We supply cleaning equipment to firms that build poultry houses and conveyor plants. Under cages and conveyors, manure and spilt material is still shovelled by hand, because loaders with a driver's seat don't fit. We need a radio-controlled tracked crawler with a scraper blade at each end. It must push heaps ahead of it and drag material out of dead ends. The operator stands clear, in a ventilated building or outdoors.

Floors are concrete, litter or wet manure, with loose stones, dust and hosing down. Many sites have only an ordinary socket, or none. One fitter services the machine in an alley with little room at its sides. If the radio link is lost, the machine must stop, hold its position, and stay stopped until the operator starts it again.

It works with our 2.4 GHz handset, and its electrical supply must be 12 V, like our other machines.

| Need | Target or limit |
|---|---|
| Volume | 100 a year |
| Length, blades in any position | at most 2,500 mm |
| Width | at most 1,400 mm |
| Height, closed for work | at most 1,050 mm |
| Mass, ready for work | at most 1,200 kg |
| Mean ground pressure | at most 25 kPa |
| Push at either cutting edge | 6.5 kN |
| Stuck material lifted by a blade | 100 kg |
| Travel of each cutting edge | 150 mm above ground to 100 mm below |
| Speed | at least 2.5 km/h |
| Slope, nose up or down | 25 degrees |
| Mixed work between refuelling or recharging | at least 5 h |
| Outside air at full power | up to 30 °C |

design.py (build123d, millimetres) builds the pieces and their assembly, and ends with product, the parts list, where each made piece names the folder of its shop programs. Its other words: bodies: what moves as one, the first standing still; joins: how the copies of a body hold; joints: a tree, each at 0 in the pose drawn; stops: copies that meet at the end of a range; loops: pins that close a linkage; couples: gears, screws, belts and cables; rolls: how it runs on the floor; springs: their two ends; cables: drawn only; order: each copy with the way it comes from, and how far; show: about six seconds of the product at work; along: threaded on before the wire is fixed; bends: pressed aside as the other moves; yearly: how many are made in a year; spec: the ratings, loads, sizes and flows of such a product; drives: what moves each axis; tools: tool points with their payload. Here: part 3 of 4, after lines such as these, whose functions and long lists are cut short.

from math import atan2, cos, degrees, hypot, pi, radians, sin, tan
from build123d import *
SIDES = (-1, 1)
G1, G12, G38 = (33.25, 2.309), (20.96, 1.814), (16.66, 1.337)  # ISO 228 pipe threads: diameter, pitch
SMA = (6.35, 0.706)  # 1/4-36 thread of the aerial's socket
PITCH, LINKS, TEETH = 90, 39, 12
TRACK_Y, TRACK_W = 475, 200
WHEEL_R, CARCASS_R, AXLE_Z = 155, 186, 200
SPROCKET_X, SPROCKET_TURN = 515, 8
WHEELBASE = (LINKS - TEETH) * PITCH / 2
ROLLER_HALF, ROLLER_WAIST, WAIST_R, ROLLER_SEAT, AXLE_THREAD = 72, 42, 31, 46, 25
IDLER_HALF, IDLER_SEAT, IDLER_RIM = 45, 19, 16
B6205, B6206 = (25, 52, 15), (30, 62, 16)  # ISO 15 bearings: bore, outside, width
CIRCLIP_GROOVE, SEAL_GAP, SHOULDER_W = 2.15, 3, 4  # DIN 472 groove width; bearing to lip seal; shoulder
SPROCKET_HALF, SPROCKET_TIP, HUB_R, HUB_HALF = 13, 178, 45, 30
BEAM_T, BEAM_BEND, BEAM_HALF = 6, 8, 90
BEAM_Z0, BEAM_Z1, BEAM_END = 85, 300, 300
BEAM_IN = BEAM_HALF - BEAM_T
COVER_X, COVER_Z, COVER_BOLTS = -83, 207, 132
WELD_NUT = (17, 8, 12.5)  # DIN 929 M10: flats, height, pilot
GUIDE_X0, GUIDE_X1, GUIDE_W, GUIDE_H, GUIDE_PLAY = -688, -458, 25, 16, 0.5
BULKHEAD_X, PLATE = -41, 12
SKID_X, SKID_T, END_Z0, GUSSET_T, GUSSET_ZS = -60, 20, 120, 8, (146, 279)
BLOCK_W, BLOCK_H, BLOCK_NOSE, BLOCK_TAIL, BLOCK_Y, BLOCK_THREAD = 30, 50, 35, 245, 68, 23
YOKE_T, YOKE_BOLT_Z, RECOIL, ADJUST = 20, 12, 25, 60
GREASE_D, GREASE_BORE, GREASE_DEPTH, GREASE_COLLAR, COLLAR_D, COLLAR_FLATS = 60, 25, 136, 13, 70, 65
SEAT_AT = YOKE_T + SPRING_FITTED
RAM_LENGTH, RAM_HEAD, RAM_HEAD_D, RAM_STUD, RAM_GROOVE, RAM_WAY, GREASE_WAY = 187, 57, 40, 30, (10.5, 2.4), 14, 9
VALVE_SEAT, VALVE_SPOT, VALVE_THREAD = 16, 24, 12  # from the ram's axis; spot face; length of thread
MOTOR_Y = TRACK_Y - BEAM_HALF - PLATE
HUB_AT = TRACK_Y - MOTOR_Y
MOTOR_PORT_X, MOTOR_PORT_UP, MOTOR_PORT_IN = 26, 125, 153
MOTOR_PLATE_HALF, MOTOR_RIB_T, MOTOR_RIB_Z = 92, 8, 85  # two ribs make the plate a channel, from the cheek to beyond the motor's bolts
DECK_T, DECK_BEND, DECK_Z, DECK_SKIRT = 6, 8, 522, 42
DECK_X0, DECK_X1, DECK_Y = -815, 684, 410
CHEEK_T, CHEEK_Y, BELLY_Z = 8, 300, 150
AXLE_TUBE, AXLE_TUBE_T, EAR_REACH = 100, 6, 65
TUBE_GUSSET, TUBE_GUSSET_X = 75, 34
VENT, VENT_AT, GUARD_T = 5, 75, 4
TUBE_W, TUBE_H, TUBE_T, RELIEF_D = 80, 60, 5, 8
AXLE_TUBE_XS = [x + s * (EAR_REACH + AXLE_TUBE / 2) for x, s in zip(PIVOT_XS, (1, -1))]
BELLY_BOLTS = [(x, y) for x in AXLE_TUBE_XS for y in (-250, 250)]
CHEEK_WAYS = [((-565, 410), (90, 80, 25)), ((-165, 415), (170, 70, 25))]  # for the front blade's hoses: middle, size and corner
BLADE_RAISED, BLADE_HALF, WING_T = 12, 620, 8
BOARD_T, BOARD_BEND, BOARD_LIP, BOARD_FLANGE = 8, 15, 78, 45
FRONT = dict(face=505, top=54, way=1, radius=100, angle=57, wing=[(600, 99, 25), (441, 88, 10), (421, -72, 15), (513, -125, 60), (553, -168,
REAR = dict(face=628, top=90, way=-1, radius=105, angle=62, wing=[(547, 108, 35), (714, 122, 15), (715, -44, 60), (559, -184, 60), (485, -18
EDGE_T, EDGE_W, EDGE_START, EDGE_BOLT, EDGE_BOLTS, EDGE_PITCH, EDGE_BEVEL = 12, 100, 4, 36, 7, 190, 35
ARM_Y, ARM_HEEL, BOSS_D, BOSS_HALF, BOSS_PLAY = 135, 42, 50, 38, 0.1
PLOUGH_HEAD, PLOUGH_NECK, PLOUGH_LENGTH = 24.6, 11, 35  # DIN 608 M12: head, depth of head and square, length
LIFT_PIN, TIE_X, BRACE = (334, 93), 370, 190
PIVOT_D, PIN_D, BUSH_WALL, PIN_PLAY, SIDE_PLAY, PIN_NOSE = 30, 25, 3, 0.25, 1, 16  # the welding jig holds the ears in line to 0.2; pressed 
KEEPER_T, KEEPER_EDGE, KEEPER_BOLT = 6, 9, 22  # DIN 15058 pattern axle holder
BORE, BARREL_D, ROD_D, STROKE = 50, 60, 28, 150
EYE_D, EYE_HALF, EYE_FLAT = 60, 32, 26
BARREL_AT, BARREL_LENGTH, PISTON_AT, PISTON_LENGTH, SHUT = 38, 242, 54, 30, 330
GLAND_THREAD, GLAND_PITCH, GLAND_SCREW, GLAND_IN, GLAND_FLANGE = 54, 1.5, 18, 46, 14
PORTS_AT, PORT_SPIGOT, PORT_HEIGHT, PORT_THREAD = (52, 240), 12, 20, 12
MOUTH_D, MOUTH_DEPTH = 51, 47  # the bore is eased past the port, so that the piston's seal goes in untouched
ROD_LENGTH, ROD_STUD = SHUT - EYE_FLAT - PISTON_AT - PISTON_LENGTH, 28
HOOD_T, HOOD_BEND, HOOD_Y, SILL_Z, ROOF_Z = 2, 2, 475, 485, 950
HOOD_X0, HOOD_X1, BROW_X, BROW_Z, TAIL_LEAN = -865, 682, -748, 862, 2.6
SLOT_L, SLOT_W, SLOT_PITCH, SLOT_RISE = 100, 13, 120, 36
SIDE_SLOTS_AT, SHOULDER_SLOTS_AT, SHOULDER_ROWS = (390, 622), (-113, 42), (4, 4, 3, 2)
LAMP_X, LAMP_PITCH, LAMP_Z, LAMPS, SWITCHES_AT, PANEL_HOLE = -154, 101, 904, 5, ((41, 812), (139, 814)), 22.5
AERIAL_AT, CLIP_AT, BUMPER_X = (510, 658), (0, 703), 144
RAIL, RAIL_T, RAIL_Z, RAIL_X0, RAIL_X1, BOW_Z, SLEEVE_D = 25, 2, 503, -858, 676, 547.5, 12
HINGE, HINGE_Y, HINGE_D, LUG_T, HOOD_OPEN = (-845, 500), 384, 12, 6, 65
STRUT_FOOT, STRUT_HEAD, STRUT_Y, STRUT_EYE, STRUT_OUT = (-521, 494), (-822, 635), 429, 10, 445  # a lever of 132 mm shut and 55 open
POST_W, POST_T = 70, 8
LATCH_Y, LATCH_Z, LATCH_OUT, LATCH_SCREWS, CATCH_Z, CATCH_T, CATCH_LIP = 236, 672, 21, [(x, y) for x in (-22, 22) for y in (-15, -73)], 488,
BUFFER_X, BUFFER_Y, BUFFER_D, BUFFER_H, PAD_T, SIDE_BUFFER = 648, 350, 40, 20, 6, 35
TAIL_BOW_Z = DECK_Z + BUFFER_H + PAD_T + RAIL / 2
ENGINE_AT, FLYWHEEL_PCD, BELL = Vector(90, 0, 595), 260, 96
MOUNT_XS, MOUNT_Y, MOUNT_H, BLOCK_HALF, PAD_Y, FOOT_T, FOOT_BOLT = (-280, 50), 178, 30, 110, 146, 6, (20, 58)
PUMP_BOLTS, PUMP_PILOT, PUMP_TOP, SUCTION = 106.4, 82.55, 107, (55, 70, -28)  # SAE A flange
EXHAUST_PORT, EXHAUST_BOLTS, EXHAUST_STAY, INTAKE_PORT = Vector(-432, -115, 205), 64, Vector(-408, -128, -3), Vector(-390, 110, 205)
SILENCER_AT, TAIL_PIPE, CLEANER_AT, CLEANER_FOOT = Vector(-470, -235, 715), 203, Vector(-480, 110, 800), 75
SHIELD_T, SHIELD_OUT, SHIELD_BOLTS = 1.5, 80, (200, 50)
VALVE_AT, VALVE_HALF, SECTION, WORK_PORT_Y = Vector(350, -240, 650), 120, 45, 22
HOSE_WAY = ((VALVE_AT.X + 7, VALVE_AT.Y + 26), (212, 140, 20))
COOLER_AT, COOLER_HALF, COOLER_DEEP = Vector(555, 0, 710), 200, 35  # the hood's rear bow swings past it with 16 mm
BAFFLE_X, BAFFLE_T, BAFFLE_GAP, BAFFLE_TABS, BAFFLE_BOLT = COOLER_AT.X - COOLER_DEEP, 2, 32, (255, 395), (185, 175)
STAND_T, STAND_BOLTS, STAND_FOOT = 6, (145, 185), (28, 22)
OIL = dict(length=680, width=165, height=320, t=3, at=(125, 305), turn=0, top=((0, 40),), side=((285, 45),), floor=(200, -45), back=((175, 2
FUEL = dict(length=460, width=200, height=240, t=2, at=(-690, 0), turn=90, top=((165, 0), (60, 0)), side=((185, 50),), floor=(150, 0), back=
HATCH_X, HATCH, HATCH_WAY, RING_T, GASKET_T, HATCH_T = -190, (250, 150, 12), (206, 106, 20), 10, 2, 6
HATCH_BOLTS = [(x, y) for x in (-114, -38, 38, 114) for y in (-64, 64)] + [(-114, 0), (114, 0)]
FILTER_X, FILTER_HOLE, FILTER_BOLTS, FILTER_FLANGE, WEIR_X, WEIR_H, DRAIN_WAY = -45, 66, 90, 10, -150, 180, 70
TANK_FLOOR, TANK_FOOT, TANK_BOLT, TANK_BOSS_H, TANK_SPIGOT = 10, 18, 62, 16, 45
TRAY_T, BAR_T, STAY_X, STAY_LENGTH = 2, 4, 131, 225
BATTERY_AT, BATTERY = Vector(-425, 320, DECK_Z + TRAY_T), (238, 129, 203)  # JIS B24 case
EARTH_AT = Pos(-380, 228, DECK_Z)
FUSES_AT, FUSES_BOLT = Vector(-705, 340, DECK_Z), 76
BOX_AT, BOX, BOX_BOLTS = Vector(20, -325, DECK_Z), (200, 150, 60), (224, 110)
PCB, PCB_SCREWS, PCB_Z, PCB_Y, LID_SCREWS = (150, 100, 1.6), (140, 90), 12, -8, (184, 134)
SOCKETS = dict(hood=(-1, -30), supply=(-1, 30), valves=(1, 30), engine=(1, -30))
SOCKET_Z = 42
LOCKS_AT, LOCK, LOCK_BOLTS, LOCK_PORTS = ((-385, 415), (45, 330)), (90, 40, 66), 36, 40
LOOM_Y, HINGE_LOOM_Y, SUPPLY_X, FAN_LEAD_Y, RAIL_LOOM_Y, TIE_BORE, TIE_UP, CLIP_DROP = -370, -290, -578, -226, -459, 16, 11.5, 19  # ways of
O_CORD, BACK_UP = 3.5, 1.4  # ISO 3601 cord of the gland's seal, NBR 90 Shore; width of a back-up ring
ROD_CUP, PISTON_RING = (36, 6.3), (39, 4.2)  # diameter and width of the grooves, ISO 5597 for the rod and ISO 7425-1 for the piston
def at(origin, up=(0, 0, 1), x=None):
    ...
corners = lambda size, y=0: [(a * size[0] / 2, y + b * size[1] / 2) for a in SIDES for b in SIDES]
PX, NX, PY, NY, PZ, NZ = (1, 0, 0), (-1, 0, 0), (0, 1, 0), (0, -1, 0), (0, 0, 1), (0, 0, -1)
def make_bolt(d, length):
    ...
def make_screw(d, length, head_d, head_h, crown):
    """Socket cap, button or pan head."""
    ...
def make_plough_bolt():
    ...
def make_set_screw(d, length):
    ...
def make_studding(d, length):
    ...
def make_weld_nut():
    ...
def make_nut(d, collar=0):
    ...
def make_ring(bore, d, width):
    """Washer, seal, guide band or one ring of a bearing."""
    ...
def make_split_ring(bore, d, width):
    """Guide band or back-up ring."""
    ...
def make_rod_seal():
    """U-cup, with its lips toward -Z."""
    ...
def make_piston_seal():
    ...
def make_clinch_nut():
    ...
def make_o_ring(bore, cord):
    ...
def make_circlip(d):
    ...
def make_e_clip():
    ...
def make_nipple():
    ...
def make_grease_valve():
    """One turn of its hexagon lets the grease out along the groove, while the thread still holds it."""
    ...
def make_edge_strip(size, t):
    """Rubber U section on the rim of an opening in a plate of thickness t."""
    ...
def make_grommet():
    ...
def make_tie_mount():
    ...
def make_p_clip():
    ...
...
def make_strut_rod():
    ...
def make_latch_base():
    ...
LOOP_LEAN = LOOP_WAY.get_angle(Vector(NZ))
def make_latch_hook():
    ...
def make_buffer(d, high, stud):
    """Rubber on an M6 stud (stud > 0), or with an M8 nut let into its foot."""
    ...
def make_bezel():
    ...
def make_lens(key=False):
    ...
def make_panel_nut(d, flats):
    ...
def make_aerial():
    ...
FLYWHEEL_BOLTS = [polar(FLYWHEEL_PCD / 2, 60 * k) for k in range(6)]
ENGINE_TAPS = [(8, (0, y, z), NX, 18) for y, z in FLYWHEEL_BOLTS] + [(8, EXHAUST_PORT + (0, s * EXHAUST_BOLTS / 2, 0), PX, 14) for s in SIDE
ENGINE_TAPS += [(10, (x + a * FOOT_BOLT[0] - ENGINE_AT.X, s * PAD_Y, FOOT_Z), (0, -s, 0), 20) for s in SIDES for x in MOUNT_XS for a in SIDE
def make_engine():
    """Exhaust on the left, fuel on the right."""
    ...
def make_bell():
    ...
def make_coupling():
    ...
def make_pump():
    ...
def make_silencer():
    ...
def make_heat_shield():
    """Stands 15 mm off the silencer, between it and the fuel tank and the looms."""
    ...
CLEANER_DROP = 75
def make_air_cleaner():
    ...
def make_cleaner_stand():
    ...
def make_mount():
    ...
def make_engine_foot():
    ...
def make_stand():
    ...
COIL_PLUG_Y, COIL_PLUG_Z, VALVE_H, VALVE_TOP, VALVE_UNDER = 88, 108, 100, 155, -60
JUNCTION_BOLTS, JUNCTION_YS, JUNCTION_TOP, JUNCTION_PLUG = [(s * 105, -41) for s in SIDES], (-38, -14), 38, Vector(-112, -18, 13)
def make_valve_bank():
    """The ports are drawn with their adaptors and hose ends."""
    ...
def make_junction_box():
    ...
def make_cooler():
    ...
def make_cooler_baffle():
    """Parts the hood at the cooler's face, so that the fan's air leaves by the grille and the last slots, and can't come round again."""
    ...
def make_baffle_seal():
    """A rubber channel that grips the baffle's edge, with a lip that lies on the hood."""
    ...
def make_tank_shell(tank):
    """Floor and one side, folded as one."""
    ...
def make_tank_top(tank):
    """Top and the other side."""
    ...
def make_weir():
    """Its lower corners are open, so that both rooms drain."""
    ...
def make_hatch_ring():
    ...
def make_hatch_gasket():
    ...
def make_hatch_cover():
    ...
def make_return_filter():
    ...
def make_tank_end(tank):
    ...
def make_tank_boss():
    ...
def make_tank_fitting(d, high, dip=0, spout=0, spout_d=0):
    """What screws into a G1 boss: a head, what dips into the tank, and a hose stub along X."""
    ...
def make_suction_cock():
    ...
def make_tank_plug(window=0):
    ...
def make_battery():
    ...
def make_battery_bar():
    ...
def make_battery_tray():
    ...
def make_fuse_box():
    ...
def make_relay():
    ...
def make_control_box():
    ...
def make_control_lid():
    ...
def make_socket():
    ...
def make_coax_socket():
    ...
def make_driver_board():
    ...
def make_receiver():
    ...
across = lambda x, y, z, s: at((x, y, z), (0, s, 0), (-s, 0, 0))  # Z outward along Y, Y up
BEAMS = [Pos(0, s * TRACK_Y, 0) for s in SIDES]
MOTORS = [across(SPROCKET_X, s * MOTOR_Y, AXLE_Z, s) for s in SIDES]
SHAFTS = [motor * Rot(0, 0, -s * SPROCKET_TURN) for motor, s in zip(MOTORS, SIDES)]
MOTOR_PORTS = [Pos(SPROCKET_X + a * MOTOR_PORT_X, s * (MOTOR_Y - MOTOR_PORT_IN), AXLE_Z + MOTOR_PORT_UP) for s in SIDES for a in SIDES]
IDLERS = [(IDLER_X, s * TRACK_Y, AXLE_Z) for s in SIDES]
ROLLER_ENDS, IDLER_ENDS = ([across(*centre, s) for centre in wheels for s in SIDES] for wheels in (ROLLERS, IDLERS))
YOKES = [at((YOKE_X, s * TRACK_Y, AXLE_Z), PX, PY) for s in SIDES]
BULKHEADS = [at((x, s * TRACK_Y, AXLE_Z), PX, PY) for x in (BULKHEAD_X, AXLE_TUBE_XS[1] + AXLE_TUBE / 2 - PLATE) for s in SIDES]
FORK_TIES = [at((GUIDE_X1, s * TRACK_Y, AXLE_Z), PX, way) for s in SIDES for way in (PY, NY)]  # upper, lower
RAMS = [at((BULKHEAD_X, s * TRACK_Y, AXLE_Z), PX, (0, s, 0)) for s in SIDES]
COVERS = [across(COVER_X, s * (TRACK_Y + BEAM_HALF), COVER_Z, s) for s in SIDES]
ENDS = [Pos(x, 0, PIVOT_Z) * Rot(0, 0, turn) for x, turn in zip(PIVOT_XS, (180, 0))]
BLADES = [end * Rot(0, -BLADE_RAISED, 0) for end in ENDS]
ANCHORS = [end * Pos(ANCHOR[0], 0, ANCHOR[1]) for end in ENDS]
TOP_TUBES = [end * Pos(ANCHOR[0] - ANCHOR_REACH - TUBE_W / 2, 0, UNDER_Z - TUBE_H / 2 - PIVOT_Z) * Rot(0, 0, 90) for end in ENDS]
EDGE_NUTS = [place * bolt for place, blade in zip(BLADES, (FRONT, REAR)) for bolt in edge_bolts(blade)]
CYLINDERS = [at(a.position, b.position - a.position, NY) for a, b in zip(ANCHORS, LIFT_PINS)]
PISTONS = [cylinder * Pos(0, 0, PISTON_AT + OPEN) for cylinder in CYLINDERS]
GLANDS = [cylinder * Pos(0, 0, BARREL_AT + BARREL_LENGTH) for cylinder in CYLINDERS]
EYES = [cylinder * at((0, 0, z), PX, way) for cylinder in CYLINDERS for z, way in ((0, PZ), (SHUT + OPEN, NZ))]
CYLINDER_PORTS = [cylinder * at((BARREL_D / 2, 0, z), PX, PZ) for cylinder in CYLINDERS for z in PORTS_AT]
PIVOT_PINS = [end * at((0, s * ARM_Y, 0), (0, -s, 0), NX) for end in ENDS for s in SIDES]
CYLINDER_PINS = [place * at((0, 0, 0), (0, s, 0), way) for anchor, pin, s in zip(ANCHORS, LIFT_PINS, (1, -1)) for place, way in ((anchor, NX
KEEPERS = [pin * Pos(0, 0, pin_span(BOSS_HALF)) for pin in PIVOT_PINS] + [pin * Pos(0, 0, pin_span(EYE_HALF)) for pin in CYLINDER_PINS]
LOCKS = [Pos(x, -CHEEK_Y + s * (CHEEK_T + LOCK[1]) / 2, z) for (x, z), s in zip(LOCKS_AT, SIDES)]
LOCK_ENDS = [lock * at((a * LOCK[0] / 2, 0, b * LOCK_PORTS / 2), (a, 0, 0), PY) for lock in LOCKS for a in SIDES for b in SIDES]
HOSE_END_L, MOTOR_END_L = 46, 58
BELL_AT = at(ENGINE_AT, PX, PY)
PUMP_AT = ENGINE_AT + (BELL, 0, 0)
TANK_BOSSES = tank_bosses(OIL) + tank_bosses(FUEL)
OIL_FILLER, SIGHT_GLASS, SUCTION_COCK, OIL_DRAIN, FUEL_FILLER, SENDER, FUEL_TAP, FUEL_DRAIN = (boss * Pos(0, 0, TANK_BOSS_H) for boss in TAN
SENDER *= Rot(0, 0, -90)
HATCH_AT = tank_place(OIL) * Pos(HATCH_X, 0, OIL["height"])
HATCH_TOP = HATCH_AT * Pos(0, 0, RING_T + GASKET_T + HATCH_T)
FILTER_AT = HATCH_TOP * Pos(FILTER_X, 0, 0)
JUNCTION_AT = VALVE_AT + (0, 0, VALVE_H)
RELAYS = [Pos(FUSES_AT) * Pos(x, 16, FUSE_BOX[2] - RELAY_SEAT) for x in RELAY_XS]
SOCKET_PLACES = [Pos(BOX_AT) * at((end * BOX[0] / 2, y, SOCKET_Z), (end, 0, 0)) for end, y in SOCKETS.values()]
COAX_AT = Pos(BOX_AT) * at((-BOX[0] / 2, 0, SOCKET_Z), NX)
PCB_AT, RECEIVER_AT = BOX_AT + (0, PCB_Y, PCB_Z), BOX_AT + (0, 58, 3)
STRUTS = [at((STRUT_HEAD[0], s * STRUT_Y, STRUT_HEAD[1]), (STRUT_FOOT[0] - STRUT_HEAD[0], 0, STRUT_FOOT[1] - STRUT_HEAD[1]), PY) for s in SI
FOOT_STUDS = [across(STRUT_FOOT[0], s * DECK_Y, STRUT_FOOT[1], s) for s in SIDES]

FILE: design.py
HEAD_STUDS = [across(STRUT_HEAD[0], s * (HOOD_Y - HOOD_T - POST_T), STRUT_HEAD[1], -s) for s in SIDES]
HINGE_PINS = [across(HINGE[0], s * (HINGE_Y - LUG_T / 2), HINGE[1], s) for s in SIDES]
AERIAL = across(AERIAL_AT[0], -HOOD_Y, AERIAL_AT[1], -1)
GROMMET = across(SIDE_SLOTS_AT[0] - 1.5 * SLOT_PITCH + (SLOT_L - SLOT_W) / 2, HOOD_T / 2 - HOOD_Y, SIDE_SLOTS_AT[1] - 2.5 * SLOT_RISE, -1)  # in the end of the lowest slot
LOOM_CLIP = across(CLIP_AT[0], HOOD_T - HOOD_Y, CLIP_AT[1], 1)
SUPPLY_Y = BOX_AT.Y + SOCKETS["supply"][1]
DECK_TIES = [Pos(x, y, DECK_Z) for y, xs in ((LOOM_Y, (-300, -490)), (HINGE_LOOM_Y, (-735,)), (SUPPLY_Y, (-300, -490)), (FAN_LEAD_Y, (-100, 80))) for x in xs]
DECK_TIES += [Pos(SUPPLY_X, y, DECK_Z) * Rot(0, 0, 90) for y in (-20, -200)]
RAIL_TIES = [Pos(x, RAIL_LOOM_Y, RAIL_Z + RAIL / 2) for x in (-700, -500, -300, 60)]

if __name__ == "__main__":
    def many(piece, places):
        return [place * piece for place in places]

    def raised(places, z):
        return [place * Pos(0, 0, z) for place in places]

    FLIP = Rot(180, 0, 0)
    m6x10, m8x16, m8x20, m10x16, m10x20 = make_bolt(6, 10), make_bolt(8, 16), make_bolt(8, 20), make_bolt(10, 16), make_bolt(10, 20)
    m6_cap, relay = make_screw(6, 10, 10, 6, 0.6), make_relay()
    bezel, lens, adaptor, hose_end = make_bezel(), make_lens(), make_adaptor(G38), make_hose_end(G38, HOSE_END_L)

    assembly = Compound(children=[
        make_deck(),  # Deck-1
        Pos(0, -CHEEK_Y, 0) * make_cheek(True),  # Left cheek-1
        Pos(0, CHEEK_Y, 0) * make_cheek(False),  # Right cheek-1
        *many(make_axle_tube(), [Pos(x, 0, BELLY_Z + AXLE_TUBE / 2) * Rot(0, 0, 90) for x in AXLE_TUBE_XS]),  # Axle tube
        *many(make_top_tube(), TOP_TUBES),  # Top tube
        *many(make_pivot_ear(), [end * Pos(0, a * ARM_Y + b * (pin_span(BOSS_HALF) - PLATE / 2), 0) for end in ENDS for a in SIDES for b in SIDES]),  # Pivot ear
        *many(make_anchor_ear(), [anchor * Pos(0, s * (pin_span(EYE_HALF) - PLATE / 2), 0) for anchor in ANCHORS for s in SIDES]),  # Anchor ear
        *many(make_deck_lug(), [across(HINGE[0], s * HINGE_Y, HINGE[1], -1) for s in SIDES]),  # Deck lug
        *many(make_catch(), [Pos(DECK_X1, s * LATCH_Y, CATCH_Z) for s in SIDES]),  # Latch catch
        Pos(0, 0, BELLY_Z - GUARD_T) * make_belly_plate(),  # Belly plate-1
        *many(m6x10, [Pos(x, y, BELLY_Z - GUARD_T) * FLIP for x, y in BELLY_BOLTS]),  # Belly bolt
        Pos(*HOSE_WAY[0], DECK_Z - DECK_T / 2) * make_edge_strip(HOSE_WAY[1], DECK_T),  # Deck edge strip-1
        across(CHEEK_WAYS[0][0][0], -CHEEK_Y, CHEEK_WAYS[0][0][1], -1) * make_edge_strip(CHEEK_WAYS[0][1], CHEEK_T),  # Short edge strip-1
        across(CHEEK_WAYS[1][0][0], -CHEEK_Y, CHEEK_WAYS[1][0][1], -1) * make_edge_strip(CHEEK_WAYS[1][1], CHEEK_T),  # Long edge strip-1
        *many(make_tie_mount(), DECK_TIES + RAIL_TIES),  # Tie mount

        BEAMS[0] * make_beam(-1),  # Left beam-1
        BEAMS[1] * make_beam(1),  # Right beam-1
        *many(make_beam_wall(), [beam * Pos(0, -s * (BEAM_HALF - BEAM_T / 2), 0) for beam, s in zip(BEAMS, SIDES)]),  # Beam wall
        *many(make_guide(), [beam * Pos((GUIDE_X0 + GUIDE_X1) / 2, a * (BEAM_IN - GUIDE_W / 2), AXLE_Z + b * ((BLOCK_H + GUIDE_H) / 2 + GUIDE_PLAY)) for beam, s in zip(BEAMS, SIDES) for a in (s, -s) for b in SIDES]),  # Guide bar
        *many(make_fork_tie(), FORK_TIES),  # Fork tie
        *many(make_bulkhead(), BULKHEADS),  # Bulkhead
        *many(make_tube_gusset(), [at((x + a * TUBE_GUSSET_X, s * (TRACK_Y - BEAM_HALF), BELLY_Z + AXLE_TUBE), (-s, 0, 0), (0, -s, 0)) for s in SIDES for x in AXLE_TUBE_XS for a in SIDES]),  # Tube gusset
        *many(make_beam_end(), [beam * at((BEAM_END, 0, 0), PX, PY) for beam in BEAMS]),  # Beam end
        *many(make_motor_plate(), [across(SPROCKET_X, s * (MOTOR_Y + PLATE / 2) + PLATE / 2, AXLE_Z, -1) for s in SIDES]),  # Motor plate
        *many(make_motor_rib(), [at((SPROCKET_X, s * MOTOR_Y, AXLE_Z + a * MOTOR_RIB_Z), (0, 0, -s), PX) for s in SIDES for a in SIDES]),  # Motor rib
        *many(make_beam_gusset(), [at((BEAM_END + BEAM_T, s * (MOTOR_Y + PLATE), z), (0, 0, s), PX) for s in SIDES for z in GUSSET_ZS]),  # Beam gusset
        *many(make_skid(), [beam * Pos(SKID_X, 0, BEAM_Z1) for beam in BEAMS]),  # Track skid
        *many(make_grease_cover(), COVERS),  # Grease cover
        *many(make_weld_nut(), [cover * Pos(s * COVER_BOLTS / 2, 0, -BEAM_T) * FLIP for cover in COVERS for s in SIDES]),  # Weld nut
        *many(m10x20, [cover * Pos(s * COVER_BOLTS / 2, 0, GUARD_T) for cover in COVERS for s in SIDES]),  # Cover bolt
        *many(make_track(), [beam * Pos(SPROCKET_X - WHEELBASE / 2, 0, AXLE_Z) for beam in BEAMS]),  # Track

        *many(make_motor_case(), MOTORS),  # Motor case
        *many(make_motor_shaft(), SHAFTS),  # Motor shaft
        *many(make_bolt(12, 30), [motor * Pos(x, y, PLATE) for motor in MOTORS for x, y in MOTOR_BOLTS]),  # Motor bolt
        *many(make_adaptor(G12), MOTOR_PORTS),  # Motor adaptor
        *many(make_hose_end(G12, MOTOR_END_L), MOTOR_PORTS),  # Motor hose end
        *many(make_sprocket(), raised(SHAFTS, HUB_AT)),  # Sprocket
        *many(make_ring(31, 66, 5), raised(SHAFTS, HUB_AT + HUB_HALF)),  # Sprocket washer
        *many(make_slotted_nut(), raised(SHAFTS, NUT_AT)),  # Slotted nut
        *many(make_split_pin(), [shaft * at((0, 0, NUT_AT + 25), PY, PX) for shaft in SHAFTS]),  # Split pin

        *many(make_roller(), ROLLER_ENDS[::2]),  # Roller
        *many(make_roller_axle(), ROLLER_ENDS[::2]),  # Roller axle
        *many(make_ring(B6205[0], 33.6, B6205[2]), raised(ROLLER_ENDS, ROLLER_SEAT)),  # Roller bearing inner
        *many(make_ring(34, *B6205[1:]), raised(ROLLER_ENDS, ROLLER_SEAT)),  # Roller bearing outer
        *many(make_circlip(B6205[1]), raised(ROLLER_ENDS, ROLLER_SEAT + B6205[2])),  # Roller circlip
        *many(make_ring(32.1, B6205[1], 7), raised(ROLLER_ENDS, ROLLER_SEAT + B6205[2] + SEAL_GAP)),  # Roller seal
        *many(make_roller_collar(), raised(ROLLER_ENDS, ROLLER_SEAT + B6205[2])),  # Roller collar
        *many(make_ring(15, 28, 2.5), raised(ROLLER_ENDS, BEAM_HALF)),  # Roller washer
        *many(make_bolt(14, 30), raised(ROLLER_ENDS, BEAM_HALF + 2.5)),  # Roller bolt

        *many(make_idler(), IDLER_ENDS[::2]),  # Idler
        *many(make_idler_axle(), IDLER_ENDS[::2]),  # Idler axle
        *many(make_ring(B6206[0], 40.2, B6206[2]), raised(IDLER_ENDS, IDLER_SEAT)),  # Idler bearing inner
        *many(make_ring(40.6, *B6206[1:]), raised(IDLER_ENDS, IDLER_SEAT)),  # Idler bearing outer
        *many(make_circlip(B6206[1]), raised(IDLER_ENDS, IDLER_SEAT + B6206[2])),  # Idler circlip
        *many(make_ring(38.1, B6206[1], 7), raised(IDLER_ENDS, IDLER_SEAT + B6206[2] + SEAL_GAP)),  # Idler seal
        *many(make_idler_collar(), raised(IDLER_ENDS, IDLER_SEAT + B6206[2])),  # Idler collar

        *many(make_slide_block(), [across(x, y + s * BLOCK_Y, z, -1) for x, y, z in IDLERS for s in SIDES]),  # Slide block
        *many(make_set_screw(10, 20), [at((x - IDLER_PIN / 2 + 0.03 - 20, y + s * BLOCK_Y, z), NX) for x, y, z in IDLERS for s in SIDES]),  # Axle set screw
        *many(make_yoke_plate(), YOKES),  # Yoke plate
        *many(make_screw(10, 40, 16, 10, 1), [yoke * Pos(x, y, YOKE_T) for yoke in YOKES for x, y in corners((2 * BLOCK_Y, 2 * YOKE_BOLT_Z))]),  # Yoke screw
        *many(make_recoil_spring(), raised(YOKES, YOKE_T)),  # Recoil spring
        *many(make_spring_seat(), raised(YOKES, SEAT_AT)),  # Spring seat
        *many(make_grease_barrel(), YOKES),  # Grease barrel
        *many(make_nut(20, 6), [yoke * FLIP for yoke in YOKES]),  # Preload nut
        *many(make_grease_ram(), RAMS),  # Grease ram
        *many(make_o_ring(20.6, 2.5), raised(RAMS, RAM_SEAL - BACK_UP / 2)),  # Ram seal
        *many(make_split_ring(2 * RAM_GROOVE[0], GREASE_BORE, BACK_UP), raised(RAMS, RAM_SEAL + RAM_GROOVE[1] - BACK_UP)),  # Ram back-up ring
        *many(make_nut(20), raised(RAMS, PLATE)),  # Ram nut
        *many(make_grease_valve(), [ram * at((VALVE_SEAT, 0, RAM_VALVE), PX, NY) for ram in RAMS]),  # Grease valve

        BLADES[0] * make_mouldboard(FRONT),  # Front mouldboard-1
        BLADES[1] * make_mouldboard(REAR),  # Rear mouldboard-1
        *many(make_wing(FRONT), [BLADES[0] * Pos(0, s * (BLADE_HALF + WING_T / 2), 0) for s in SIDES]),  # Front wing
        *many(make_wing(REAR), [BLADES[1] * Pos(0, s * (BLADE_HALF + WING_T / 2), 0) for s in SIDES]),  # Rear wing
        *many(make_arm(FRONT), [BLADES[0] * Pos(0, s * ARM_Y, 0) for s in SIDES]),  # Front arm
        *many(make_arm(REAR), [BLADES[1] * Pos(0, s * ARM_Y, 0) for s in SIDES]),  # Rear arm
        *many(make_rib(FRONT), [BLADES[0] * Pos(0, s * ARM_Y, 0) for s in SIDES]),  # Front rib
        *many(make_rib(REAR), [BLADES[1] * Pos(0, s * ARM_Y, 0) for s in SIDES]),  # Rear rib
        *many(make_lift_ear(FRONT), [BLADES[0] * Pos(0, s * (pin_span(EYE_HALF) - PLATE / 2), 0) for s in SIDES]),  # Front lift ear
        *many(make_lift_ear(REAR), [BLADES[1] * Pos(0, s * (pin_span(EYE_HALF) - PLATE / 2), 0) for s in SIDES]),  # Rear lift ear
        *many(make_arm_tie(), [blade * Pos(TIE_X, 0, 0) * Rot(0, 0, 90) for blade in BLADES]),  # Arm tie
        *many(make_brace(), [place * at((arm_end(blade), s * (ARM_Y + TUBE_H / 2), 0), (0, 0, s), PX) for place, blade in zip(BLADES, (FRONT, REAR)) for s in SIDES]),  # Blade brace
        *many(make_arm_boss(), PIVOT_PINS),  # Arm boss
        *many(make_bush(PIVOT_D, BOSS_HALF), PIVOT_PINS),  # Arm bush
        *many(make_cutting_edge(), [BLADES[0] * lip_place(FRONT), BLADES[1] * lip_place(REAR)]),  # Cutting edge
        *many(make_plough_bolt(), [bolt * FLIP * Pos(0, 0, BOARD_T + EDGE_T) for bolt in EDGE_NUTS]),  # Edge bolt
        *many(make_nut(12, 3.6), EDGE_NUTS),  # Edge nut
        *many(make_pin(PIVOT_D, BOSS_HALF), PIVOT_PINS),  # Pivot pin
        *many(make_pin(PIN_D, EYE_HALF), CYLINDER_PINS),  # Cylinder pin
        *many(make_keeper(), KEEPERS),  # Keeper
        *many(m8x16, [keeper * Pos(x, y, KEEPER_T) for keeper in KEEPERS for x, y in keeper_holes((0, 0), 0)]),  # Keeper bolt
        *many(make_nipple(), raised(KEEPERS, PIN_NOSE)),  # Pin nipple

        *many(make_barrel(), raised(CYLINDERS, BARREL_AT)),  # Cylinder barrel
        *many(make_cap(), CYLINDERS),  # Cylinder cap
        *many(make_eye(), EYES),  # Cylinder eye
        *many(make_bush(PIN_D, EYE_HALF), EYES),  # Eye bush
        *many(make_port(), CYLINDER_PORTS),  # Cylinder port
        *many(adaptor, raised(CYLINDER_PORTS, PORT_HEIGHT)),  # Cylinder adaptor
        *many(hose_end, raised(CYLINDER_PORTS, PORT_HEIGHT)),  # Cylinder hose end
        *many(make_gland(), GLANDS),  # Gland
        *many(make_o_ring(44.5, O_CORD), raised(GLANDS, GLAND_SEAL - BACK_UP / 2)),  # Gland seal
        *many(make_split_ring(MOUTH_D - 2 * O_DEPTH, MOUTH_D, BACK_UP), raised(GLANDS, GLAND_SEAL + O_HALF - BACK_UP)),  # Gland back-up ring
        *many(make_split_ring(ROD_D + 0.06, ROD_D + 2 * BAND_T, 9.7), raised(GLANDS, ROD_BAND - 4.85)),  # Rod guide
        *many(make_rod_seal(), raised(GLANDS, ROD_SEAL + ROD_CUP[1] / 2)),  # Rod seal
        *many(make_ring(ROD_D, 36, WIPER), raised(GLANDS, GLAND_FLANGE - WIPER)),  # Wiper
        *many(make_piston(), PISTONS),  # Piston
        *many(make_piston_seal(), raised(PISTONS, PISTON_SEAL)),  # Piston seal
        *many(make_split_ring(BORE - 2 * BAND_T, BORE - 0.06, 9.7), raised(PISTONS, PISTON_BAND - 4.85)),  # Guide ring
        *many(make_set_screw(6, 10), [piston * at((20, 0, PISTON_BAND), PX) for piston in PISTONS]),  # Piston screw
        *many(make_o_ring(16, 2.5), raised(PISTONS, PISTON_LENGTH - RELIEF_W / 2)),  # Stud seal
        *many(make_rod(), raised(PISTONS, PISTON_LENGTH)),  # Piston rod
        LOCKS[0] * make_lock_valve(),  # Front lock valve-1
        LOCKS[1] * make_lock_valve(),  # Rear lock valve-1
        *many(make_screw(8, 50, 13, 8, 0.8), [lock * across(a * LOCK_BOLTS / 2, s * LOCK[1] / 2, 0, s) for lock, s in zip(LOCKS, SIDES) for a in SIDES]),  # Lock valve screw
        *many(adaptor, LOCK_ENDS),  # Lock adaptor
        *many(hose_end, LOCK_ENDS),  # Lock hose end

        Pos(ENGINE_AT) * make_engine(),  # Engine-1
        BELL_AT * make_coupling(),  # Coupling-1
        BELL_AT * make_bell(),  # Bell housing-1
        *many(m8x20, [BELL_AT * Pos(x, y, 10) for x, y in FLYWHEEL_BOLTS]),  # Bell bolt
        Pos(PUMP_AT) * make_pump(),  # Pump-1
        *many(make_screw(10, 30, 16, 10, 1), [BELL_AT * Pos(s * PUMP_BOLTS / 2, 0, BELL + 14) for s in SIDES]),  # Pump screw
        Pos(SILENCER_AT) * make_silencer(),  # Silencer-1
        *many(m8x20, [at(ENGINE_AT + hole - (8, 0, 0), NX) for hole in [EXHAUST_PORT + (0, s * EXHAUST_BOLTS / 2, 0) for s in SIDES] + [EXHAUST_STAY]]),  # Exhaust bolt
        Pos(SILENCER_AT) * make_heat_shield(),  # Heat shield-1
        *many(m6x10, [at(SILENCER_AT + (-SHIELD_OUT - SHIELD_T, y, z), NX) for y, z in corners(SHIELD_BOLTS)]),  # Shield bolt
        *many(make_mount(), MOUNTS),  # Engine mount
        *many(make_nut(10, 3), [mount * Pos(0, 0, -DECK_T) * FLIP for mount in MOUNTS]),  # Mount nut
        *many(make_engine_foot(), raised(MOUNTS, MOUNT_H)),  # Engine foot
        *many(m10x16, raised(MOUNTS, MOUNT_H + FOOT_T)),  # Mount bolt
        *many(m10x20, [mount * at((PAD_Y - MOUNT_Y + FOOT_T, s * FOOT_BOLT[0], MOUNT_H + FOOT_BOLT[1]), PX) for mount in MOUNTS for s in SIDES]),  # Foot bolt
        Pos(CLEANER_AT) * make_air_cleaner(),  # Air cleaner-1
        Pos(CLEANER_AT.X, CLEANER_AT.Y, DECK_Z) * make_cleaner_stand(),  # Cleaner stand-1
        *many(m8x16, [at(CLEANER_AT + (0, s * STAND_FOOT[1], -CLEANER_DROP - FOOT_T), NZ) for s in SIDES]),  # Cleaner bolt
        Pos(VALVE_AT) * make_valve_bank(),  # Valve bank-1
        Pos(JUNCTION_AT) * make_junction_box(),  # Junction box-1
        *many(m6_cap, [Pos(JUNCTION_AT) * Pos(x, y, 4) for x, y in JUNCTION_BOLTS]),  # Junction screw
        Pos(COOLER_AT) * make_cooler(),  # Cooler-1
        make_cooler_baffle(),  # Cooler baffle-1
        make_baffle_seal(),  # Baffle seal-1
        *many(m6x10, [at((BAFFLE_X - BAFFLE_T, s * BAFFLE_BOLT[0], COOLER_AT.Z + BAFFLE_BOLT[1]), NX) for s in SIDES]),  # Baffle bolt
        *many(make_stand(), STANDS),  # Stand
        *many(m8x16, [stand * at((STAND_T, 0, z), PX) for stand in STANDS for z in STAND_BOLTS]),  # Stand bolt
        *many(make_bolt(6, 12), DECK_BOLTS),  # Deck bolt
        EARTH_AT * m6x10,  # Earth bolt-1
        tank_place(OIL) * make_tank_shell(OIL),  # Oil tank shell-1
        tank_place(OIL) * make_tank_top(OIL),  # Oil tank top-1
        *many(make_tank_end(OIL), tank_ends(OIL)),  # Oil tank end
        tank_place(OIL) * Pos(WEIR_X, 0, TANK_FLOOR + OIL["t"]) * make_weir(),  # Oil tank weir-1
        HATCH_AT * make_hatch_ring(),  # Hatch ring-1
        HATCH_AT * Pos(0, 0, RING_T) * make_hatch_gasket(),  # Hatch gasket-1
        HATCH_AT * Pos(0, 0, RING_T + GASKET_T) * make_hatch_cover(),  # Hatch cover-1
        *many(make_bolt(6, 16), [HATCH_TOP * Pos(x, y, 0) for x, y in HATCH_BOLTS]),  # Hatch bolt
        tank_place(FUEL) * make_tank_shell(FUEL),  # Fuel tank shell-1
        tank_place(FUEL) * make_tank_top(FUEL),  # Fuel tank top-1
        *many(make_tank_end(FUEL), tank_ends(FUEL)),  # Fuel tank end
        *many(make_tank_boss(), TANK_BOSSES),  # Tank boss
        *many(make_tank_fitting(56, 30), [OIL_FILLER, FUEL_FILLER]),  # Filler cap
        *many(make_tank_plug(), [OIL_DRAIN, FUEL_DRAIN]),  # Drain plug
        SIGHT_GLASS * make_tank_plug(26),  # Sight glass-1
        FILTER_AT * make_return_filter(),  # Return filter-1
        *many(m8x16, [FILTER_AT * Pos(0, s * FILTER_BOLTS / 2, FILTER_FLANGE) for s in SIDES]),  # Filter bolt
        SUCTION_COCK * make_suction_cock(),  # Suction strainer-1
        SENDER * make_tank_fitting(48, 20, 190, 36, 10),  # Fuel sender-1
        FUEL_TAP * make_tank_fitting(50, 48, 30),  # Fuel separator-1
        Pos(BATTERY_AT) * make_battery(),  # Battery-1
        Pos(BATTERY_AT) * Pos(0, 0, BATTERY[2]) * make_battery_bar(),  # Battery bar-1
        *many(make_studding(6, STAY_LENGTH), raised(STAYS, STAY_LENGTH - DECK_T)),  # Battery stay
        *many(make_nut(6), STAYS),  # Stay nut
        *many(make_nut(6, 1.8), raised(STAYS, TRAY_T + BATTERY[2] + BAR_T)),  # Battery nut
        Pos(BATTERY_AT) * make_battery_tray(),  # Battery tray-1
        Pos(FUSES_AT) * make_fuse_box(),  # Fuse box-1
        RELAYS[0] * relay,  # Glow relay-1
        RELAYS[1] * relay,  # Starter relay-1
        Pos(BOX_AT) * make_control_box(),  # Control box-1
        Pos(BOX_AT) * Pos(0, 0, BOX[2]) * make_control_lid(),  # Control lid-1
        *many(make_screw(4, 12, 8, 3.1, 1.6), [Pos(BOX_AT) * Pos(x, y, BOX[2] + 4) for x, y in corners(LID_SCREWS)]),  # Lid screw
        *many(m6_cap, BOX_FEET),  # Box screw
        *many(make_socket(), SOCKET_PLACES),  # Loom socket
        COAX_AT * make_coax_socket(),  # Aerial socket-1
        Pos(PCB_AT) * make_driver_board(),  # Driver board-1
        *many(make_screw(3, 8, 5.6, 2.4, 1.2), [Pos(PCB_AT) * Pos(x, y, PCB[2]) for x, y in corners(PCB_SCREWS)]),  # Board screw
        Pos(RECEIVER_AT) * make_receiver(),  # Receiver-1

        make_hood_roof(),  # Hood roof-1
        make_hood_side(-1),  # Left hood side-1
        make_hood_side(1),  # Right hood side-1
        make_hood_tail(),  # Hood tail-1
        *many(make_hood_rail(), [Pos(0, s * (HOOD_Y - HOOD_T - RAIL / 2), RAIL_Z) for s in SIDES]),  # Hood rail
        *many(make_hood_bow(), [Pos(x, 0, z) * Rot(0, 0, 90) for x, z in ((HOOD_X0 + HOOD_T + RAIL / 2, BOW_Z), (tail_x(TAIL_BOW_Z - RAIL / 2) - HOOD_T - RAIL / 2, TAIL_BOW_Z))]),  # Hood bow
        *many(make_buffer_pad(), raised(BUFFERS, BUFFER_H)),  # Buffer pad
        *many(make_hood_lug(), [across(HINGE[0], s * (HINGE_Y + LUG_T + 0.5), HINGE[1], -1) for s in SIDES]),  # Hood lug
        *many(make_hinge_pin(), HINGE_PINS),  # Hinge pin
        *many(make_e_clip(), raised(HINGE_PINS, HINGE_GRIP + 0.05)),  # Hinge clip
        *many(make_strut_tube(), STRUTS),  # Gas strut tube
        *many(make_strut_rod(), raised(STRUTS, STRUT_LENGTH)),  # Gas strut rod
        *many(make_foot_stud(), FOOT_STUDS),  # Foot stud
        *many(make_strut_post(), [across(STRUT_HEAD[0], s * (HOOD_Y - HOOD_T - POST_T / 2), STRUT_HEAD[1], -1) for s in SIDES]),  # Strut post
        *many(make_head_stud(), HEAD_STUDS),  # Head stud
        *many(make_e_clip(), raised(FOOT_STUDS, FOOT_STUD + STRUT_EYE + 0.25) + raised(HEAD_STUDS, HEAD_STUD + STRUT_EYE + 0.25)),  # Strut clip
        *many(m8x16, [stud * FLIP * Pos(0, 0, DECK_T) for stud in FOOT_STUDS]),  # Foot stud bolt
        LOOM_CLIP * make_p_clip(),  # Loom clip-1
        LOOM_CLIP * FLIP * Pos(0, 0, HOOD_T) * make_screw(8, 16, 14, 4.4, 3),  # Clip screw-1
        LOOM_CLIP * Pos(0, 0, 2) * make_nut(8, 2.4),  # Clip nut-1
        GROMMET * make_grommet(),  # Grommet-1
        *many(make_rail_sleeve(), [Pos(BUMPER_X, s * (HOOD_Y - HOOD_T), RAIL_Z) * Rot(0, 0, -90 * s) for s in SIDES]),  # Rail sleeve
        *many(make_buffer(25, SIDE_BUFFER, 0), [across(BUMPER_X, s * (HOOD_Y - HOOD_T - RAIL), RAIL_Z, -s) for s in SIDES]),  # Side buffer
        *many(make_screw(8, 35, 14, 4.4, 3), [across(BUMPER_X, s * HOOD_Y, RAIL_Z, s) for s in SIDES]),  # Buffer screw
        *many(make_buffer(BUFFER_D, BUFFER_H, 18), BUFFERS),  # Hood buffer
        *many(make_latch_base(), LATCHES),  # Latch base
        *many(make_latch_hook(), [latch * Pos(0, 0, LATCH_OUT) * Rot(LOOP_LEAN - TAIL_LEAN, 0, 0) for latch in LATCHES]),  # Latch hook
        *many(make_screw(5, 8, 9.5, 2.75, 2), [latch * Pos(x, y, 3) for latch in LATCHES for x, y in LATCH_SCREWS]),  # Latch screw
        *many(make_clinch_nut(), [latch * Pos(x, y, -HOOD_T) * FLIP for latch in LATCHES for x, y in LATCH_SCREWS]),  # Latch nut
        *many(bezel, PANEL[:LAMPS]),  # Lamp
        *many(lens, PANEL[:LAMPS]),  # Lamp lens
        PANEL[-2] * bezel,  # Stop switch-1
        PANEL[-2] * lens,  # Stop button-1
        PANEL[-1] * bezel,  # Key switch-1
        PANEL[-1] * make_lens(True),  # Key-1
        *many(make_panel_nut(22, 27), [place * FLIP * Pos(0, 0, HOOD_T) for place in PANEL]),  # Panel nut
        AERIAL * make_aerial(),  # Aerial-1
        AERIAL * FLIP * Pos(0, 0, HOOD_T) * make_nut(10),  # Aerial nut-1
    ])


# ---------------------------------------------------------------- product
def c(name, *numbers):
    return [f"{name}-{n}" for n in numbers or (1,)]


def share(name, k, count=2):
    """The copies that belong to the k-th side, end or wheel."""
    return c(name, *range((k - 1) * count + 1, k * count + 1))


def of(k, *names):
    return [f"{name}-{k}" for name in names]


def shares(k, *names):
    return [copy for name in names for copy in share(name, k)]


def joined(kind, one, *others):
    return [[one, other, kind] for other in others]


def thread(male, size, start, end):
    d, pitch = size
    return {"male": male, "d": d, "pitch": pitch, "from": list(start), "to": list(end)}


def z_thread(male, size, z0, z1):
    return thread(male, size, (0, 0, z0), (0, 0, z1))


def tapped(size, start, way, depth):
    return thread(False, size, start, Vector(start) + Vector(way) * depth)


M3, M4, M6, M8, M10, M12, M20 = (3, 0.5), (4, 0.7), (6, 1), (8, 1.25), (10, 1.5), (12, 1.75), (20, 2.5)
M10_FINE, M14_FINE, M20_FINE, M22_FINE, M30_FINE, GLAND_SIZE = (10, 1), (14, 1.5), (20, 1.5), (22, 1), (30, 2), (GLAND_THREAD, GLAND_PITCH)
BLACK, YELLOW, ZINC, BRASSY, RUBBER = "#1d1e21 paint", "#f6bd00 paint", "zinc steel", "brass", "black rubber"
S235, S355, CRMO = "mild steel S235", "structural steel S355", "alloy steel 42CrMo4"


def made(material, finish, *names, **more):
    return {name: {"folder": name.lower().replace(" ", "_"), "material": material, "finish": finish, **more} for name in names}


def standard(size, *names, finish=ZINC):
    return {name: {"bought": size, "finish": finish} for name in names}


def unit(name, finish, material, grams, *threads, **more):
    return {"bought": name, "finish": finish, "material": material, "grams": grams, **({"threads": list(threads)} if threads else {}), **more}


MOTOR = "hydraulic orbital wheel motor 315 cm3 160 bar, with tapered roller bearings, spring-applied disc brake and counterbalance valve"
STRUT, LATCH = "gas strut 22/10, 1150 N, 180 mm stroke, 445 mm extended, damped both ways", "adjustable over-centre draw latch with safety catch"
LAMP, STOP, KEY = "LED signal lamp 22 mm 12 V 0.3 W", "latching stop button 22 mm 12 V 20 A, normally closed", "key switch 22 mm 12 V 20 A, off, run, start"
panel_thread, boss_thread = z_thread(True, M22_FINE, 0, -16), z_thread(True, G1, 0, -15)
HOSE_ENDS = [("Motor", "G1/2", G12, 70), ("Cylinder", "G3/8", G38, 42), ("Lock", "G3/8", G38, 42)]
lock_valve = lambda finish: unit("double counterbalance valve G3/8, 350 bar body; holds the load, and relieves shock and heat at 210 bar", finish, "steel", 1600, *[tapped(G38, (a * LOCK[0] / 2, 0, b * LOCK_PORTS / 2), (-a, 0, 0), 13) for a in SIDES for b in SIDES])

# Screws in tapped holes are set with medium-strength thread locker, and adaptors on bonded washers; neither is drawn
pieces = {
    **made(S235, BLACK, "Deck", "Left cheek", "Right cheek", "Deck lug", "Latch catch", "Belly plate", "Left beam", "Right beam", "Beam wall", "Guide bar", "Beam end", "Beam gusset", "Tube gusset", "Grease cover",
           "Front wing", "Rear wing", "Blade brace", "Engine foot", "Cleaner stand", "Stand", "Battery bar", "Battery tray", "Oil tank shell", "Oil tank top", "Oil tank end", "Fuel tank shell", "Fuel tank top", "Fuel tank end", "Tank boss",
           "Hatch ring", "Hatch cover", "Cooler baffle"),
    **made(S235, "steel", "Oil tank weir"),
    **made(S355, BLACK, "Axle tube", "Top tube", "Pivot ear", "Anchor ear", "Fork tie", "Bulkhead", "Motor plate", "Motor rib", "Track skid", "Yoke plate", "Spring seat", "Front arm", "Rear arm", "Front lift ear", "Rear lift ear", "Arm tie", "Arm boss",
           "Front mouldboard", "Rear mouldboard", "Front rib", "Rear rib", "Cylinder cap", "Cylinder eye", "Cylinder port"),
    **made(S355, BLACK, "Cylinder barrel", threads=[z_thread(False, GLAND_SIZE, BARREL_LENGTH, BARREL_LENGTH - GLAND_SCREW)]),
    **made("cast iron", "blackened steel", "Gland", threads=[z_thread(True, GLAND_SIZE, -GLAND_SCREW, -3)]),
    **made("cast iron", "cast iron", "Piston", threads=[z_thread(False, M20, 0, PISTON_LENGTH - RELIEF_W)]),
    **made(S355, "chrome", "Piston rod", threads=[z_thread(True, M20, -ROD_STUD, -RELIEF_W)]),
    **made(CRMO, BLACK, "Sprocket"),
    **made("cast steel", BLACK, "Idler"),
    **made("steel C45", BLACK, "Roller"),
    **made("steel C45", ZINC, "Roller axle", "Idler axle", "Roller collar", "Idler collar", "Slide block", "Grease barrel", "Grease ram"),
    **made(CRMO, "blackened steel", "Pivot pin", "Cylinder pin"),
    **made("phosphor bronze", "bronze", "Arm bush", "Eye bush"),
    **made("wear steel 450 HB", BLACK, "Cutting edge"),
    **made("spring steel", BLACK, "Recoil spring"),
    **made(S235, ZINC, "Keeper"),
    **made("free-cutting steel 11SMnPb30", ZINC, "Hinge pin", "Foot stud"),
    **made("steel DC01", YELLOW, "Hood roof", "Left hood side", "Right hood side", "Hood tail"),
    **made(S235, YELLOW, "Hood rail", "Hood bow", "Hood lug", "Rail sleeve", "Strut post", "Head stud", "Buffer pad"),
    **made("galvanised steel DX51D", ZINC, "Heat shield"),
    **made("rubber NBR", RUBBER, "Hatch gasket"),
    **made("FR4", "green", "Driver board"),
    **standard("ISO4017 M6x10", "Belly bolt", "Earth bolt", "Shield bolt", "Baffle bolt"), **standard("ISO4017 M6x16", "Hatch bolt"), **standard("ISO4017 M6x12", "Deck bolt"),
    **standard("ISO4017 M8x16", "Keeper bolt", "Cleaner bolt", "Stand bolt", "Foot stud bolt", "Filter bolt"), **standard("ISO4017 M8x20", "Bell bolt", "Exhaust bolt"),
    **standard("ISO4017 M10x16", "Mount bolt"), **standard("ISO4017 M10x20", "Foot bolt", "Cover bolt"), **standard("ISO4017 M12x30", "Motor bolt"),
    **standard("ISO4017 M14x30", "Roller bolt"), **standard("ISO7089 M14", "Roller washer"), **standard("ISO4026 M10x20", "Axle set screw"), **standard("ISO4026 M6x10", "Piston screw"),
    **standard("ISO4762 M10x40", "Yoke screw"), **standard("ISO4762 M10x30", "Pump screw"), **standard("ISO4762 M8x50", "Lock valve screw"), **standard("ISO4762 M6x10", "Box screw", "Junction screw"),
    **standard("ISO7040 M12", "Edge nut", finish=BLACK), **standard("ISO7040 M20", "Preload nut"), **standard("ISO4032 M20", "Ram nut"),
    **standard("ISO7040 M10", "Mount nut"), **standard("ISO7040 M8", "Clip nut"), **standard("ISO7040 M6", "Battery nut"), **standard("ISO4032 M6", "Stay nut"), **standard(f"ROD M6x{STAY_LENGTH}", "Battery stay"),
    **standard("ISO7380 M8x16", "Clip screw", finish=BLACK), **standard("ISO7380 M8x35", "Buffer screw"), **standard("ISO7380 M5x8", "Latch screw"), **standard("CLINCH M5", "Latch nut"), **standard("ISO4032 M10", "Aerial nut"),
    **standard("ISO7045 M4x12", "Lid screw"), **standard("ISO7045 M3x8", "Board screw"), **standard("DIN6799 10", "Hinge clip", "Strut clip"),
    **standard("ORING 20.6x2.5", "Ram seal", finish=RUBBER), **standard("ORING 16x2.5", "Stud seal", finish=RUBBER), **standard("ORING 44.5x3.5", "Gland seal", finish=RUBBER),
    "Roller bearing inner": unit("ball bearing 6205-2RS/C4 25x52x15", "steel", "bearing steel 100Cr6", 45),
    "Roller bearing outer": unit("ball bearing 6205-2RS/C4 25x52x15", "steel", "bearing steel 100Cr6", 85),
    "Idler bearing inner": unit("ball bearing 6206-2RS/C4 30x62x16", "steel", "bearing steel 100Cr6", 70),
    "Idler bearing outer": unit("ball bearing 6206-2RS/C4 30x62x16", "steel", "bearing steel 100Cr6", 130),
    "Roller circlip": unit("internal circlip DIN 472 52x2", "blackened steel", "spring steel", 9, flexible=True),
    "Idler circlip": unit("internal circlip DIN 472 62x2", "blackened steel", "spring steel", 11, flexible=True),
    "Roller seal": unit("lip seal DIN 3760 32x52x7", RUBBER, "rubber NBR", 15),
    "Idler seal": unit("lip seal DIN 3760 38x62x7", RUBBER, "rubber NBR", 20),
    "Wiper": unit("rod wiper 28x36x6", RUBBER, "rubber NBR", 4),
    "Guide ring": unit("split piston guide ring 50x47x9.7", "brown plastic", "PTFE", 5, flexible=True),
    "Rod guide": unit("split rod guide ring 28x31x9.7", "brown plastic", "PTFE", 3, flexible=True),
    "Rod seal": unit("polyurethane U-cup rod seal 28x36x5.8, 400 bar", "blue plastic", "TPU", 3, flexible=True),
    "Piston seal": unit("double-acting piston seal 50x39x4.2, polyurethane ring on an NBR energiser, 400 bar", "blue plastic", "TPU", 4, flexible=True),
    "Gland back-up ring": unit("split back-up ring 45.3x51x1.4", "white plastic", "PTFE", 1.3, flexible=True),
    "Ram back-up ring": unit("split back-up ring 21x25x1.4", "white plastic", "PTFE", 0.4, flexible=True),

    "Edge bolt": unit(f"plough bolt DIN 608 M12x{PLOUGH_LENGTH} 10.9", BLACK, "steel", 37, z_thread(True, M12, -PLOUGH_NECK - 3, -PLOUGH_LENGTH)),
    "Track": unit(f"rubber track belt {TRACK_W} x {PITCH} x {LINKS}, steel cord and forged cores, with lapped end cores joined by four M10 screws from the tread, for 11 kN", "#26282c rubber", "rubber NR", 56000),
    "Motor case": unit(MOTOR, BLACK, "cast iron", 29000, *[tapped(M12, (x, y, 0), NZ, 20) for x, y in MOTOR_BOLTS], *[tapped(G12, (s * MOTOR_PORT_X, MOTOR_PORT_UP, -MOTOR_PORT_IN), NY, 14) for s in SIDES]),
    "Motor shaft": unit(MOTOR, "steel", "steel", 1750, z_thread(True, M30_FINE, HUB_AT + HUB_HALF, NUT_AT + 36)),
    "Sprocket washer": unit("heavy washer 31x66x5", BLACK, "steel", 105),
    "Slotted nut": unit("slotted nut DIN 935 M30x2", ZINC, "steel", 220, z_thread(False, M30_FINE, 0, 21)),
    "Split pin": unit("split pin ISO 1234 6.3x50", ZINC, "steel", 11),
    "Pin nipple": unit("grease nipple DIN 71412 A M10x1", ZINC, "steel", 9, z_thread(True, M10_FINE, 0, -7)),
    "Grease valve": unit("track adjuster fill and bleed valve M14x1.5, 19 mm hexagon, with vent groove and DIN 71412 head", ZINC, "steel", 90, z_thread(True, M14_FINE, 0, -VALVE_THREAD)),
    "Weld nut": unit("weld nut DIN 929 M10", BLACK, "steel", 10, z_thread(False, M10, -1.1, WELD_NUT[1])),
    "Tie mount": unit("weld-on mount with cable tie", BLACK, "steel", 7),
    "Loom clip": unit("rubber-lined P-clip DIN 3016 10x20", ZINC, "steel", 16),
    "Grommet": unit("grommet for a 13 mm hole in 2 mm sheet, 4 mm bore", RUBBER, "rubber EPDM", 1),
    **{f"{name} edge strip": unit(f"self-gripping edge strip for {t} mm plate, {length} mm", RUBBER, "rubber EPDM", length // 16) for name, t, length in (("Deck", DECK_T, 670), ("Short", CHEEK_T, 295), ("Long", CHEEK_T, 435))},
    **{f"{name} adaptor": unit(f"male adaptor {size}, 60 degree cone", BRASSY, "steel", grams, z_thread(True, pipe, 0, -10), z_thread(True, pipe, SWIVEL_AT, SWIVEL_AT + 10)) for name, size, pipe, grams in HOSE_ENDS},
    **{f"{name} hose end": unit(f"crimped hose end with swivel nut {size}", BRASSY, "steel", 2 * grams, z_thread(False, pipe, SWIVEL_AT, SWIVEL_AT + 10)) for name, size, pipe, grams in HOSE_ENDS},
    "Front lock valve": lock_valve("#8e1a1a paint"), "Rear lock valve": lock_valve("#8e1a1a paint"),
    # At 2200 rpm the engine gives 70 N m; with all three pump sections at their reliefs, pump and alternator take 64
    "Engine": unit("three-cylinder water-cooled diesel engine 1.1 L, 16 kW at 2200 rpm, with 12 V starter, glow plugs, 65 A alternator, lift pump with primer, fuel filter, fuel solenoid, throttle actuator, oil pressure and coolant switches",
                   "#8e1a1a paint", "cast iron", 94000, *[tapped({8: M8, 10: M10}[size], *hole) for size, *hole in ENGINE_TAPS]),
    "Coupling": unit("elastomer jaw coupling 28/38 with keyed hubs and set screws", "aluminium", "steel", 1900),
    "Bell housing": unit("bell housing, engine flange to SAE A", "aluminium", "aluminium A356", 3000, *[tapped(M10, (s * PUMP_BOLTS / 2, 0, BELL), NZ, 20) for s in SIDES]),
    "Pump": unit("triple gear pump 8 + 8 + 4 cm3, SAE A, 200 bar", "aluminium", "aluminium", 8000),
    "Silencer": unit("engine silencer with flanged pipe and stay", "blackened steel", "steel", 4900, *[tapped(M6, (-SHIELD_OUT, y, z), PX, 12) for y, z in corners(SHIELD_BOLTS)]),
    "Air cleaner": unit("dry air cleaner 4 inch with band", "black plastic", "PA6", 1300, *[tapped(M8, (0, s * STAND_FOOT[1], -CLEANER_DROP), PZ, 14) for s in SIDES]),
    "Engine mount": unit("anti-vibration mount 50x30, stud M10x28 and nut M10, rubber between steel ends", RUBBER, "steel", 170, z_thread(True, M10, 0, -28), z_thread(False, M10, MOUNT_H, MOUNT_H - 12)),
    "Valve bank": unit("four-section solenoid valve bank, two proportional, three inlets with 160 bar reliefs, coils 12 V 18 W", "dark grey paint", "cast iron", 21000,
                       *[tapped(M8, (s * VALVE_HALF, 0, DECK_Z + z - VALVE_AT.Z), (-s, 0, 0), 14) for s in SIDES for z in STAND_BOLTS], *[tapped(M6, (x, y, VALVE_H), NZ, 10) for x, y in JUNCTION_BOLTS]),
    "Junction box": unit("sealed eight-way M12 distribution box with moulded trunk cable, 2 A a way, 10 A in all", "black plastic", "PBT-GF30", 230),
    "Cooler": unit("water and oil cooler with guarded full-face shroud, a thermostat in each circuit and sealed 305 mm brushless fan 12 V 450 W, 2000 m3/h at 300 Pa, with built-in driver and keyed 50 A plug",
                   BLACK, "aluminium", 15000, *[tapped(M8, (0, s * COOLER_HALF, DECK_Z + z - COOLER_AT.Z), (0, -s, 0), 14) for s in SIDES for z in STAND_BOLTS],
                   *[tapped(M6, (-COOLER_DEEP, s * BAFFLE_BOLT[0], BAFFLE_BOLT[1]), PX, 11) for s in SIDES]),
    "Baffle seal": unit("clip-on edge seal with steel carrier and a 30 mm lip, for 2 mm sheet, 1550 mm", RUBBER, "rubber EPDM", 240, flexible=True),
    "Drain plug": unit("magnetic drain plug G1 with sealing ring", ZINC, "steel", 170, boss_thread),
    "Sight glass": unit("oil level sight glass G1", "aluminium", "aluminium", 55, boss_thread),
    "Filler cap": unit("filler cap with breather G1", "black plastic", "PA6", 60, boss_thread),
    "Return filter": unit("flanged tank-top return filter with O-ring and dip tube, 60 L/min, 25 micron", "aluminium", "aluminium", 900),
    "Suction strainer": unit("suction strainer G1 with angle shut-off cock and hose tail", ZINC, "steel", 650, boss_thread),
    "Fuel sender": unit("fuel level sender G1 12 V with return stub", ZINC, "steel", 250, boss_thread),
    "Fuel separator": unit("fuel tap G1 with water separator", "aluminium", "aluminium", 250, boss_thread),
    "Battery": unit("lead-acid starter battery B24 12 V 45 Ah, with covered terminal clamps", "black plastic", "PP", 12500),
    "Fuse box": unit("battery isolator 200 A with fuse and relay box: fuses of 10 A, 50 A and 60 A, two relay sockets", "black plastic", "PA6-GF30", 650),
    **{name: unit("plug-in power relay ISO 7588 12 V 70 A, coil 0.15 A", "black plastic", "PA6", 38) for name in ("Starter relay", "Glow relay")},
    "Control box": unit("die-cast enclosure IP66 200x150x64", "grey paint", "aluminium A380", 850, *[tapped(M4, (x, y, BOX[2]), NZ, 11) for x, y in corners(LID_SCREWS)], *[tapped(M3, (x, y, PCB_Z), NZ, 8) for x, y in corners(PCB_SCREWS, PCB_Y)],
                        *[tapped(M20_FINE, (end * BOX[0] / 2, y, SOCKET_Z), (-end, 0, 0), 4) for end, y in SOCKETS.values()], tapped(SMA, (-BOX[0] / 2, 0, SOCKET_Z), PX, 4)),
    "Control lid": unit("gasketed lid for enclosure 200x150", "grey paint", "aluminium A380", 320),
    "Loom socket": unit("sealed keyed M23 socket with plug and cable clamp, 12 ways, 10 A, M20x1.5 mount", "aluminium", "zinc", 95, z_thread(True, M20_FINE, 0, -9)),
    "Aerial socket": unit("sealed SMA bulkhead socket with plug", BRASSY, "brass", 9, z_thread(True, SMA, 0, -9)),
    "Receiver": unit("radio receiver 2.4 GHz 5 V with serial output and a separate failsafe stop output, on adhesive pad", "black plastic", "ABS", 18),
    "Gas strut tube": unit(STRUT, BLACK, "steel", 370), "Gas strut rod": unit(STRUT, "chrome", "steel", 200),
    "Latch base": unit(LATCH, ZINC, "steel", 190), "Latch hook": unit(LATCH, ZINC, "steel", 160),
    "Side buffer": unit("rubber buffer 25x35 with M8 nut", RUBBER, "rubber NR", 35, z_thread(False, M8, 0, 10)),
    "Hood buffer": unit("rubber buffer 40x20 with stud M6x18", RUBBER, "rubber NR", 50, z_thread(True, M6, 0, -18)),
    "Lamp": unit(LAMP, "aluminium", "zinc", 70, panel_thread), "Lamp lens": unit(LAMP, "#30262a plastic", "PC", 8),
    "Stop switch": unit(STOP, "aluminium", "zinc", 90, panel_thread), "Stop button": unit(STOP, "#4a1414 plastic", "PC", 8),
    "Key switch": unit(KEY, "aluminium", "zinc", 90, panel_thread), "Key": unit(KEY, "#5b6b66 plastic", "PA6", 12),
    "Panel nut": unit("panel nut M22x1", ZINC, "brass", 10, z_thread(False, M22_FINE, 0, 5)),
    "Aerial": unit("stub aerial 2.4 GHz with M10 foot", "aluminium", "brass", 90, z_thread(True, M10, 0, -12)),
}

bodies = {"frame": c("Deck")}
joins, joints, stops, loops, couples, springs, drives = [], [], [], [], [], [], []
put = lambda copies, way=None, travel=0, **more: {"put": copies, **({"from": list(way), "travel": travel} if way else {}), **more}
group = lambda name, *steps: {"group": name, "steps": list(steps)}
hinge = lambda name, on_body, moves, point, axis=PY, **more: {"name": name, "type": "hinge", "on": on_body, "moves": moves, "at": list(point), "axis": list(axis), **more}
slide = lambda name, on_body, moves, point, axis, **more: {**hinge(name, on_body, moves, point, axis, **more), "type": "slide"}
neg = lambda way: [-v for v in way]
way_of = lambda place: list(Plane(place).z_dir)
one_by_one = lambda copies, ways, travel: [put([copy], way, travel) for copy, way in zip(copies, ways)]


def wheel_steps(kind, k):
    """Bearings, circlips, collars and seals of a roller or an idler."""
    # Bearing seats are N7 in the wheel and k5 on the axle, which the bearings' C4 clearance allows for; they are drawn at the bearings' own sizes
    left, right = ([f"{kind} {part}-{n}" for part in ("bearing outer", "bearing inner", "circlip", "collar", "seal")] for n in (2 * k - 1, 2 * k))
    for outer, inner, _, _, seal in (left, right):
        joins.extend(joined("press", f"{kind}-{k}", outer, seal) + joined("press", f"{kind} axle-{k}", inner))
    return [put(c(kind, k)), put(left[:2], NY, 40), put(c(kind + " axle", k), PY, 180), put(right[:2], PY, 60), *[put([copy], way, 60) for ends, way in ((left, NY), (right, PY)) for copy in ends[2:]]]


# Frame: MIG fillet welds in a jig. The ears come to it bored, and are welded on one ground bar through each axis; a motor's seat is milled once its ribs are on
order = []
